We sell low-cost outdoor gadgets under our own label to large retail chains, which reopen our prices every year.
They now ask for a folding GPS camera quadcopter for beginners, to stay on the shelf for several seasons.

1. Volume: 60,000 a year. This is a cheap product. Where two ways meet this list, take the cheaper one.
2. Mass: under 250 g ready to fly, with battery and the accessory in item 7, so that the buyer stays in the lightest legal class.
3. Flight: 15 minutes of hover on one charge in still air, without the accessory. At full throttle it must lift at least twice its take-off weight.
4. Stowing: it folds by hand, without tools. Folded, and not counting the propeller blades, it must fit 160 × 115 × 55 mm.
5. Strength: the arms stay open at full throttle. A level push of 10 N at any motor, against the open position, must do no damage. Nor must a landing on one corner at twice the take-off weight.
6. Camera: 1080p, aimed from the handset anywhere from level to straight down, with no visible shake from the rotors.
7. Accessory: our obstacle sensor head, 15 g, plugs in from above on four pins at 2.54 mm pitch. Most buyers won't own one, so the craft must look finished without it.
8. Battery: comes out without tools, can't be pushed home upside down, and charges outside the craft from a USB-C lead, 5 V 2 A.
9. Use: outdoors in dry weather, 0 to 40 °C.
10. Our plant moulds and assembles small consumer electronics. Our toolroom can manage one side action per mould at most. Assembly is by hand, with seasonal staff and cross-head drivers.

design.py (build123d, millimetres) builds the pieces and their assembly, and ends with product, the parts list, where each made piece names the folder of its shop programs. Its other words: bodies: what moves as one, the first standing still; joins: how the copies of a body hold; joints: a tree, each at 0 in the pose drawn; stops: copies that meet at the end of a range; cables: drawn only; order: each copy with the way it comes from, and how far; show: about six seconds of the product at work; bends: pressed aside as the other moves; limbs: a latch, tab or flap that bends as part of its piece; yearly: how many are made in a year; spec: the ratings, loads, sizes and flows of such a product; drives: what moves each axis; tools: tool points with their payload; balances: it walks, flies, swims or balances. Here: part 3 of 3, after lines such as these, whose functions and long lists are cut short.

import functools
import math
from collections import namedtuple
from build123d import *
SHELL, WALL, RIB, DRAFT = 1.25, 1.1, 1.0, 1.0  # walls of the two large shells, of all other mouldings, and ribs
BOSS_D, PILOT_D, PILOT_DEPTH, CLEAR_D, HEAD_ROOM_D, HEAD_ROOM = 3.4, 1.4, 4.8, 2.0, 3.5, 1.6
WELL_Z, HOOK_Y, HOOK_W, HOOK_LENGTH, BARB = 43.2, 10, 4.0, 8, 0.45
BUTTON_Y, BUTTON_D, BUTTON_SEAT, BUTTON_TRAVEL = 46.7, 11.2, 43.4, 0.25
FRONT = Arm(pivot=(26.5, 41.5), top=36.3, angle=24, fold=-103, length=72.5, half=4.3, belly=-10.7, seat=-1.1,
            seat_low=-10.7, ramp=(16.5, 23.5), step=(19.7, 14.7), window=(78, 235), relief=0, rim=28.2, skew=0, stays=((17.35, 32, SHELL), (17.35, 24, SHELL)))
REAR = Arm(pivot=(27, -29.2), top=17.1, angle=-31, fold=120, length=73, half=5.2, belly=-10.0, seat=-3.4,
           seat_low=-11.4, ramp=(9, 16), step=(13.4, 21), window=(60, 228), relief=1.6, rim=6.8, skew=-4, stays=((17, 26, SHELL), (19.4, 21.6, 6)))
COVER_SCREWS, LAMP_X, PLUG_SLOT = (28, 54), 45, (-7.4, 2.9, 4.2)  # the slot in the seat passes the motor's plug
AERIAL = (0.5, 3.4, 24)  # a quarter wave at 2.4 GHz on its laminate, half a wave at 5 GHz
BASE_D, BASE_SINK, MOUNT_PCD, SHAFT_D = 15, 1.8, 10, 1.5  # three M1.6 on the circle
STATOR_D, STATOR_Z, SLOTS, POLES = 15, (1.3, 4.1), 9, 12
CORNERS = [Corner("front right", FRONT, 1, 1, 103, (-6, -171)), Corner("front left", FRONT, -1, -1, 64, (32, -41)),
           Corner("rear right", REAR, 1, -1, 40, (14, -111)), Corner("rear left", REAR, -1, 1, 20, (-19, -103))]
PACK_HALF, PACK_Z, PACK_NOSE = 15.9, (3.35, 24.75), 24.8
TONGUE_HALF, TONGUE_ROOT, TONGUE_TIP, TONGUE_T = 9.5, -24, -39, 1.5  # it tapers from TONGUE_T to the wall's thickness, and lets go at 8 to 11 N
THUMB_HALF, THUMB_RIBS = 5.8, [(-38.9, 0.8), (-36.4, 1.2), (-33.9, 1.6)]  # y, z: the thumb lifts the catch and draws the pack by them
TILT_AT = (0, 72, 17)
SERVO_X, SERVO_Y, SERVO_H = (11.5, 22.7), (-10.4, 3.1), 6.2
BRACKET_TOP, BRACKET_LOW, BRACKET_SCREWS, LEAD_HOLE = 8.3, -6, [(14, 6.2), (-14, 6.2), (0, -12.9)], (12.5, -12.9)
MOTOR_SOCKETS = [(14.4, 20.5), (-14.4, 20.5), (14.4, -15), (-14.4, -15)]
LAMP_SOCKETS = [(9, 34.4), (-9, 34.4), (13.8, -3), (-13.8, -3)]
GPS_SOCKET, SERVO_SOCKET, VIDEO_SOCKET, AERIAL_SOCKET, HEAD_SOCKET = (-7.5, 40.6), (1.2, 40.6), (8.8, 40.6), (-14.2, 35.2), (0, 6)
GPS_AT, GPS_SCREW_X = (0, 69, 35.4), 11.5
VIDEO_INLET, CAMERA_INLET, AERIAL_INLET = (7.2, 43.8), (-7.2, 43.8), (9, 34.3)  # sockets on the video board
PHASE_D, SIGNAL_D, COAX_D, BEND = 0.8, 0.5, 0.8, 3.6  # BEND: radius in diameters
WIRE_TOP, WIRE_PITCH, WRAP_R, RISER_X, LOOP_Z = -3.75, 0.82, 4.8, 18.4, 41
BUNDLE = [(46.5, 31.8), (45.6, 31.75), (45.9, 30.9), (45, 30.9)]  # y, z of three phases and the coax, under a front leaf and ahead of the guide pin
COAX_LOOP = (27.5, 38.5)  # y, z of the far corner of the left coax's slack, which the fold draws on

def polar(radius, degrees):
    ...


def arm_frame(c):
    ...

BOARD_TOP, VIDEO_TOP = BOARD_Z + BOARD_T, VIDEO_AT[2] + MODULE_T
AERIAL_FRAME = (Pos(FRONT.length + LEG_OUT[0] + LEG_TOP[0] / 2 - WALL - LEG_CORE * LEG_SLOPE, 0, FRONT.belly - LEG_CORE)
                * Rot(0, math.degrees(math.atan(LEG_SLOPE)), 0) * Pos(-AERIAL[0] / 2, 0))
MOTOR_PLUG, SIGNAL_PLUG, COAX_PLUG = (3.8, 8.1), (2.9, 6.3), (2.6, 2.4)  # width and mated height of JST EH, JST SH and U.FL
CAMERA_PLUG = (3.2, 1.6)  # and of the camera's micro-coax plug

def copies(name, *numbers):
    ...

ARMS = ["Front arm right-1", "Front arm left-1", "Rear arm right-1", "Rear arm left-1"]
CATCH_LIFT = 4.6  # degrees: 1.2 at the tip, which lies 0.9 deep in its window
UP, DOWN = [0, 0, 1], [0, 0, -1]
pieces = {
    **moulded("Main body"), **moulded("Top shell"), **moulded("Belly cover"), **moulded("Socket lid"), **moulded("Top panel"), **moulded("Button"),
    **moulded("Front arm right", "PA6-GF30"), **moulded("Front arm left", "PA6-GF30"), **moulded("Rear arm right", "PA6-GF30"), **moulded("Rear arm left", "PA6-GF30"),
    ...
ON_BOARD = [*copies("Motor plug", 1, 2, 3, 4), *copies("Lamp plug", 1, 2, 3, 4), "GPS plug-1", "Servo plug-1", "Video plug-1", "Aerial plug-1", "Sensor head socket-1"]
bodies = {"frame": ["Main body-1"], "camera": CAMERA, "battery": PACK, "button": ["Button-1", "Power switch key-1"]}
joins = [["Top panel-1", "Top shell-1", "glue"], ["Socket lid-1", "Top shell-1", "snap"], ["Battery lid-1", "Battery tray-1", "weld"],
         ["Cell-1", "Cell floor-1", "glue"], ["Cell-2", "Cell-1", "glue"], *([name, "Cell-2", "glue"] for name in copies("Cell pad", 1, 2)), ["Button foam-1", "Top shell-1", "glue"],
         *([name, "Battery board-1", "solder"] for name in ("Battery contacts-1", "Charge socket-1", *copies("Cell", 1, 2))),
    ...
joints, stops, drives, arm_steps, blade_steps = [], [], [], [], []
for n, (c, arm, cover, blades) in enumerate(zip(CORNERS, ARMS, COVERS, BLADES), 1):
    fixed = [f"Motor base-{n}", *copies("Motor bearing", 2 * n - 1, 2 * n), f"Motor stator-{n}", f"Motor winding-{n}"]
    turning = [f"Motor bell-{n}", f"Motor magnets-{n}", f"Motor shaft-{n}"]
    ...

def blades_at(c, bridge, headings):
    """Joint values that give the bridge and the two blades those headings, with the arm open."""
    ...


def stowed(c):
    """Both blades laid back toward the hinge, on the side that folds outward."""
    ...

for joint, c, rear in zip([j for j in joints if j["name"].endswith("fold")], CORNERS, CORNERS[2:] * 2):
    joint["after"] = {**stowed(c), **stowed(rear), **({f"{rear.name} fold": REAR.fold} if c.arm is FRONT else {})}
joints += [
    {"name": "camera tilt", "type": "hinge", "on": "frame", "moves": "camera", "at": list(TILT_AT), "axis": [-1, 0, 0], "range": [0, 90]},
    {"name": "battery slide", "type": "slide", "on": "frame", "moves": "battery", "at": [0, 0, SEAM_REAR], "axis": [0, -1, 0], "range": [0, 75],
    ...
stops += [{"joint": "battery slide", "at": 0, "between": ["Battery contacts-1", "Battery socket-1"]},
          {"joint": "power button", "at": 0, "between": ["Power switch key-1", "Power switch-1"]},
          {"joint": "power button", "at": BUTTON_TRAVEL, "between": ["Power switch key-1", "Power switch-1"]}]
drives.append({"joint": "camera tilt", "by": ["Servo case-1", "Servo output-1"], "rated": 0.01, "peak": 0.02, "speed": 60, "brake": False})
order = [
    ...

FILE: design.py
    {"put": ["GPS module-1"], "from": UP, "travel": 30},
    {"put": copies("Module screw", 1, 2, 3, 4), "from": UP, "travel": 35},
    *arm_steps,
    {"group": "board", "steps": [{"put": ["Main board-1"]}, {"put": ["Power switch-1", "Power switch key-1"], "from": UP, "travel": 10},
                                 {"put": [*ON_BOARD, "Barometer foam-1"], "from": UP, "travel": 15}, {"put": ["Battery socket-1"], "from": DOWN, "travel": 10}]},
    {"put": ["@board"], "from": UP, "travel": 30},
    {"put": copies("Board screw", 1, 2, 3, 4), "from": UP, "travel": 25},
    {"group": "top", "steps": [{"put": ["Top shell-1"]}, {"put": ["Button foam-1"], "from": DOWN, "travel": 25}, {"put": ["Button-1"], "from": DOWN, "travel": 25},
                               {"put": ["Top panel-1"], "from": UP, "travel": 10}, {"put": ["Socket lid-1"], "from": UP, "travel": 16}]},
    {"put": ["@top"], "from": UP, "travel": 40},
    {"put": [*copies("Hinge screw", 1, 2, 3, 4), *copies("Nose screw", 1, 2)], "from": DOWN, "travel": 35},
    {"group": "belly", "steps": [{"put": ["Belly cover-1"]}, {"put": copies("Foot", 1, 2, 3, 4), "from": DOWN, "travel": 5}]},
    {"put": ["@belly"], "from": DOWN, "travel": 20},
    {"put": copies("Belly screw", 1, 2, 3, 4), "from": DOWN, "travel": 15},
    {"group": "protection", "steps": [{"put": ["Battery board-1"]}, {"put": ["Battery contacts-1", "Charge socket-1"], "from": [0, 1, 0], "travel": 10}]},
    # The board is pushed over the cells' tabs, which are soldered on its open front, before the case is there.
    {"group": "core", "steps": [{"put": ["Cell-1"]}, {"put": ["Cell-2"], "from": UP, "travel": 10}, {"put": ["@protection"], "from": [0, 1, 0], "travel": 10},
                                {"put": copies("Cell pad", 1, 2), "from": UP, "travel": 10}]},
    {"group": "battery", "steps": [{"put": ["Battery tray-1"]}, {"put": ["Cell floor-1"], "from": UP, "travel": 22}, {"put": ["@core"], "from": UP, "travel": 25},
                                   {"put": ["Battery lid-1"], "from": UP, "travel": 15}]},
    {"put": ["@battery"], "from": [0, -1, 0], "travel": 80},
    *blade_steps,
]


def wire(d, colour, corners):
    """A wire along its (body, place) corners, bent on arcs."""
    ways = [(b - a).normalized() for (_, a), (_, b) in zip(corners, corners[1:])]
    through = [(*corners[0], ways[0])]
    for (body, p), a, b in zip(corners[1:], ways, ways[1:]):
        half = math.radians(a.get_angle(b)) / 2
        reach, apex = BEND * d * math.tan(half), BEND * d * (1 / math.cos(half) - 1)
        middle = [(body, p + (b - a).normalized() * apex, (a + b).normalized())] if half > 0.4 else []
        through += [(body, p - a * reach, a), *middle, (body, p + b * reach, b)] if reach > 0.2 else [(body, p, (a + b).normalized())]
    through.append((*corners[-1], ways[-1]))
    return {"d": d, "finish": f"{colour} rubber", "through": [[body, [round(v, 3) for v in p], [round(v, 3) for v in way]] for body, p, way in through]}


def in_arm(c, *points):
    return [(f"{c.name} arm", (arm_frame(c) * Pos(x, c.side * y, z)).position) for x, y, z in points]


def in_body(*points, side=1, body="frame"):
    return [(body, Vector(side * x, y, z)) for x, y, z in points]


def lane(arm):
    """Midway between the cover's bosses and the arm's wall."""
    return (arm.half - WALL + BOSS_D / 2) / 2


def round_hub(radius, z, *angles):
    return [(*polar(radius, angle), z) for angle in angles]


def rear_way(c, radius, z, level, rise_y):
    """Round the hub, down under the leaf to that level, and forward beside the tunnel."""
    way = in_arm(c, (9.5, -0.8 - (radius - WRAP_R), z), *round_hub(radius, z, -17, -49, -81, -113))
    return way + in_body((20.4 - (radius - WRAP_R), -28.6, REAR.top + z - 0.2), (RISER_X, -25.6, REAR.top + level), (RISER_X, rise_y, REAR.top + level), side=c.side)


def front_way(c, k):
    """Round the hub, and into its place in the bundle."""
    z = WIRE_TOP - k * WIRE_PITCH
    return in_arm(c, (15, -lane(FRONT), z), (8, -1, z), *round_hub(WRAP_R, z, 17, 45, 73)) + in_body((20.6, *BUNDLE[k]), side=c.side)

def phase_wire(c, k, plug):
    """At every corner the same lead of the motor reaches the same pin."""
    arm, z, lead = c.arm, WIRE_TOP - k * WIRE_PITCH, math.copysign(1, c.arm.fold) * (k - 1)
    low, x, y = arm.seat - BASE_SINK - WALL - WIRE_PITCH * (k + 1), abs(plug[0]), plug[1] + 2.5 * lead
    way = in_arm(c, (arm.length - 5.8, lead, arm.seat + STATOR_Z[0] - 0.7), (arm.length - 5.8, lead, low), (arm.length - 11, lead, low), (56.5, -lane(arm), z))
    if arm is FRONT:
        riser = 14.3 - 0.9 * k
        way += front_way(c, k) + in_body((riser, *BUNDLE[k]), (riser, BUNDLE[k][0], LOOP_Z), (riser, 30.2 + k, LOOP_Z), (5 - k, 30.2 + k, LOOP_Z), (5 - k, y, LOOP_Z), side=c.side)
    else:
        way += in_arm(c, (15, -lane(arm), z)) + rear_way(c, WRAP_R, z, z - 1, y + 4.6) + in_body((RISER_X, y + 4.6, LOOP_Z), side=c.side)
    return wire(PHASE_D, "black", way + in_body((x, y, LOOP_Z), (x, y, BOARD_TOP + MOTOR_PLUG[1] - 0.5), side=c.side))


def into_plug(x, y, side=1, board=BOARD_TOP, height=2.6):
    top = board + SIGNAL_PLUG[1]
    return in_body((x, y, top + height), (x, y, top - 0.2), side=side)


def lamp_wire(c, k, plug):
    arm, y, pin, top = c.arm, 1.2 * k - 0.6, plug[1] - 0.5 + k, BOARD_TOP + SIGNAL_PLUG[1] + 2.6
    z, start = WIRE_TOP - 3 * WIRE_PITCH + 0.55 * k * (arm is FRONT), arm.belly + WALL + 0.85
    beside = lane(arm) + 0.55 * (k - 0.5) * (arm is REAR)
    way = in_arm(c, (LAMP_X - 2.5, y, start), (40, y, start), (36, y, z), (31.5, beside, z))
    if arm is FRONT:
        ahead, level, riser = BUNDLE[0][0] + 0.7, BUNDLE[3][1] + 0.55 * k - 0.1, 15.3 + 0.6 * k
        way += in_arm(c, (9, beside, z), (5.3, 2, z), *round_hub(WRAP_R + 0.8, z, 45, 70))
        way += in_body((23.2, ahead - 0.4, arm.top + z), (20.6, ahead, level), (riser, ahead, level), (riser, ahead, top), (riser, 39.2 - 0.55 * k, top), side=c.side)
        way += in_body((2.2 + k, 39.2 - 0.55 * k, top), (2.2 + k, pin, top), side=c.side)
    else:
        way += in_arm(c, (20, beside, z)) + rear_way(c, WRAP_R + 0.55 * (1 - k), z, z - 0.85 - 0.55 * k, pin) + in_body((RISER_X, pin, top), side=c.side)
    return wire(SIGNAL_D, ("dark grey", "black")[k], way + into_plug(abs(plug[0]), pin, c.side))


def coax(c, *end):
    x, _, feed = (AERIAL_FRAME * Pos(-AERIAL[0] / 2, 0, AERIAL[2] - 1.7)).position
    way = in_arm(c, (x, 0, feed), (63, 0, feed), (57, -lane(FRONT), feed + 0.8), (50, -lane(FRONT), WIRE_TOP - 3 * WIRE_PITCH))
    return wire(COAX_D, "dark grey", way + front_way(c, 3) + in_body(*end))


def cores(count):
    """Colours of a lead's cores, plus and minus first, and their places along its plug."""
    return zip(("red", "black", "yellow", "white", "green", "blue"), (k - (count - 1) / 2 for k in range(count)))


LEAD_X, LEAD_Y, DROP_Y = LEAD_HOLE[0], TILT_AT[1] + LEAD_HOLE[1], 52.1  # leads drop to the video board through the notch in the main board's nose

# Rails
#   7.4 V, 14 A peak: two cells -> their tabs -> battery board (protection, 20 A fuse) -> contacts -> socket, which is J1 of the main board
#   charging, 5 V 2 A: USB-C socket in the pack's floor -> two-cell boost charger with balancing, thermistor and lamp -> cells, through the protection
#   5 V, 2 A: converter U9 on the main board, started by the power button and held on by the controller
#   3.3 V, 0.6 A: regulator U10, for controller, gyro, barometer, radio and its amplifier
# Loads
#   four motors, 3 A peak each: drivers U1 to U4 (8 A, sensorless; no encoder, no brake) -> J2 to J5 -> their own 26 AWG leads through hinge and arm;
#     all are wired alike, and the direction pins of the two clockwise drivers are tied high
#   four lamps, 5 V 20 mA: switches Q1 and Q2 -> J6 to J9 -> two wires through hinge and arm
#   GPS and compass, 5 V 40 mA: UART and I2C on J10, six cores
#   video board with optical flow, 5 V 0.4 A: UART on J11, four cores; its aerial in the right leg, by coax
#   camera, 3.3 V 0.12 A: from the video board, by a micro-coax bundle through the left trunnion
#   tilt servo with its potentiometer, 5 V 0.15 A: pulses on J12, three cores
#   control radio: amplifier U11 -> J14 -> coax -> aerial in the left leg; sensor head (not fitted): 5 V and UART on J13
#   stopping: the button switches off, the handset disarms the drivers, and pulling the battery cuts everything
# Every lead ends in a plug that is pushed on from above: three on the video board before the main board goes in, the rest after it.
# Folding winds up to 10 mm of each arm's wires onto its hub; they take it from their loops in the body.
# A dab of glue at the inner cover boss of each arm takes the pull off the wires' ends, and is not drawn
cables = [
    *(phase_wire(c, k, plug) for c, plug in zip(CORNERS, MOTOR_SOCKETS) for k in range(3)),
    *(lamp_wire(c, k, plug) for c, plug in zip(CORNERS, LAMP_SOCKETS) for k in range(2)),
    coax(CORNERS[0], *((x, BUNDLE[3][0], z) for x, z in ((17.6, 28.2), (12.8, 28.2), (12.8, 21))),
         *((x, AERIAL_INLET[1], z) for x, z in ((13.5, 21), (13.5, VIDEO_TOP + 1.8), (AERIAL_INLET[0] + 1.3, VIDEO_TOP + 1.8)))),
    coax(CORNERS[1], *((AERIAL_SOCKET[0], y, z) for y, z in (BUNDLE[3], (40, BOARD_TOP + 1.8), (37, COAX_LOOP[1]), COAX_LOOP,
                                                             (COAX_LOOP[0], BOARD_TOP + 1.8), (AERIAL_SOCKET[1] - 1.3, BOARD_TOP + 1.8)))),
    *(wire(SIGNAL_D, colour, into_plug(GPS_SOCKET[0] + x, GPS_SOCKET[1])[::-1] + in_body(*((GPS_SOCKET[0] + x, GPS_AT[1] - 8.3, GPS_AT[2] + z) for z in (3.6, 0.8))))
      for colour, x in cores(6)),
    *(wire(SIGNAL_D, colour, into_plug(VIDEO_SOCKET[0] + x, VIDEO_SOCKET[1], height=2.2)[::-1] + in_body(*((VIDEO_INLET[0] + x, DROP_Y, z + SIGNAL_PLUG[1] + 2.2) for z in (BOARD_TOP, VIDEO_TOP)))
           + into_plug(VIDEO_INLET[0] + x, VIDEO_INLET[1], board=VIDEO_TOP, height=2.2)) for colour, x in cores(4)),
    *(wire(SIGNAL_D, colour, in_body(*((LEAD_X + 0.6 * x, y, z) for y, z in ((TILT_AT[1] + SERVO_Y[0], TILT_AT[2]), (LEAD_Y, TILT_AT[2]), (LEAD_Y, BOARD_TOP + SIGNAL_PLUG[1] + 3.3))))
           + into_plug(SERVO_SOCKET[0] + x, SERVO_SOCKET[1], height=3.3)) for colour, x in cores(3)),
    wire(COAX_D, "black", in_body(*((x, TILT_AT[1] - 0.4, TILT_AT[2]) for x in (-2, -7)), body="camera")
         + in_body((-18, TILT_AT[1] - 0.4, TILT_AT[2]), (-18, 63, TILT_AT[2]), (-LEAD_X, LEAD_Y, TILT_AT[2]), (-LEAD_X, LEAD_Y, 33.8), (CAMERA_INLET[0], DROP_Y, 33.8),
                   (CAMERA_INLET[0], DROP_Y, VIDEO_TOP + 0.8), (CAMERA_INLET[0], CAMERA_INLET[1] + CAMERA_PLUG[0] / 2, VIDEO_TOP + 0.8))),
]

flung_out = {name: value for c in CORNERS for name, value in blades_at(c, c.bridge, (c.bridge, c.bridge + 180)).items()}
spun = lambda turns: {f"{c.name} rotor": 360 * turns for c in CORNERS}

product = {
    "name": "Folding GPS camera quadcopter drone",
    "yearly": 60000,
    "pieces": pieces,
    "bodies": bodies,
    "joins": joins,
    "joints": joints,
    "stops": stops,
    "drives": drives,
    "tools": [{"on": "Top shell-1", "at": [*HEAD_SOCKET, WELL_Z], "payload_kg": 0.015}],  # the plug-in sensor head, which is not fitted
    "limbs": [{"name": "battery catch", "of": "Battery tray-1", "box": [[-TONGUE_HALF - 0.4, TONGUE_TIP - 0.4, THUMB_RIBS[0][1] - 0.2], [TONGUE_HALF + 0.4, TONGUE_ROOT - 0.5, PACK_Z[0] + TONGUE_T + 0.2]],
               "at": [0, TONGUE_ROOT, PACK_Z[0] + TONGUE_T / 2], "axis": [-1, 0, 0], "range": [0, CATCH_LIFT]}],
    "bends": [[f"Detent leaf-{n}", arm] for n, arm in enumerate(ARMS, 1)],
    "cables": cables,
    "order": order,
    "balances": True,
    "show": [{"move": {name: value for c in CORNERS for name, value in stowed(c).items()}, "seconds": 0.5},
             *({"move": {f"{c.name} fold": share * arm.fold for c in CORNERS if c.arm is arm}, "seconds": 0.5} for arm, share in ((REAR, 1), (FRONT, 1), (FRONT, 0), (REAR, 0))),
             {"move": {"power button": BUTTON_TRAVEL}, "seconds": 0.2}, {"move": {"power button": 0}, "light": True, "seconds": 0.2},
             {"move": {**flung_out, **spun(1)}, "seconds": 0.8},
             {"move": {**spun(2.5), "camera tilt": 90}, "seconds": 1.2, "steady": True},
             {"move": {**spun(4), "camera tilt": 0}, "seconds": 1.2, "steady": True}],
    "spec": {"grams": 230, "volts": 7.4, "watts": 38, "run_hours": 0.25, "rpm": 9000},
}
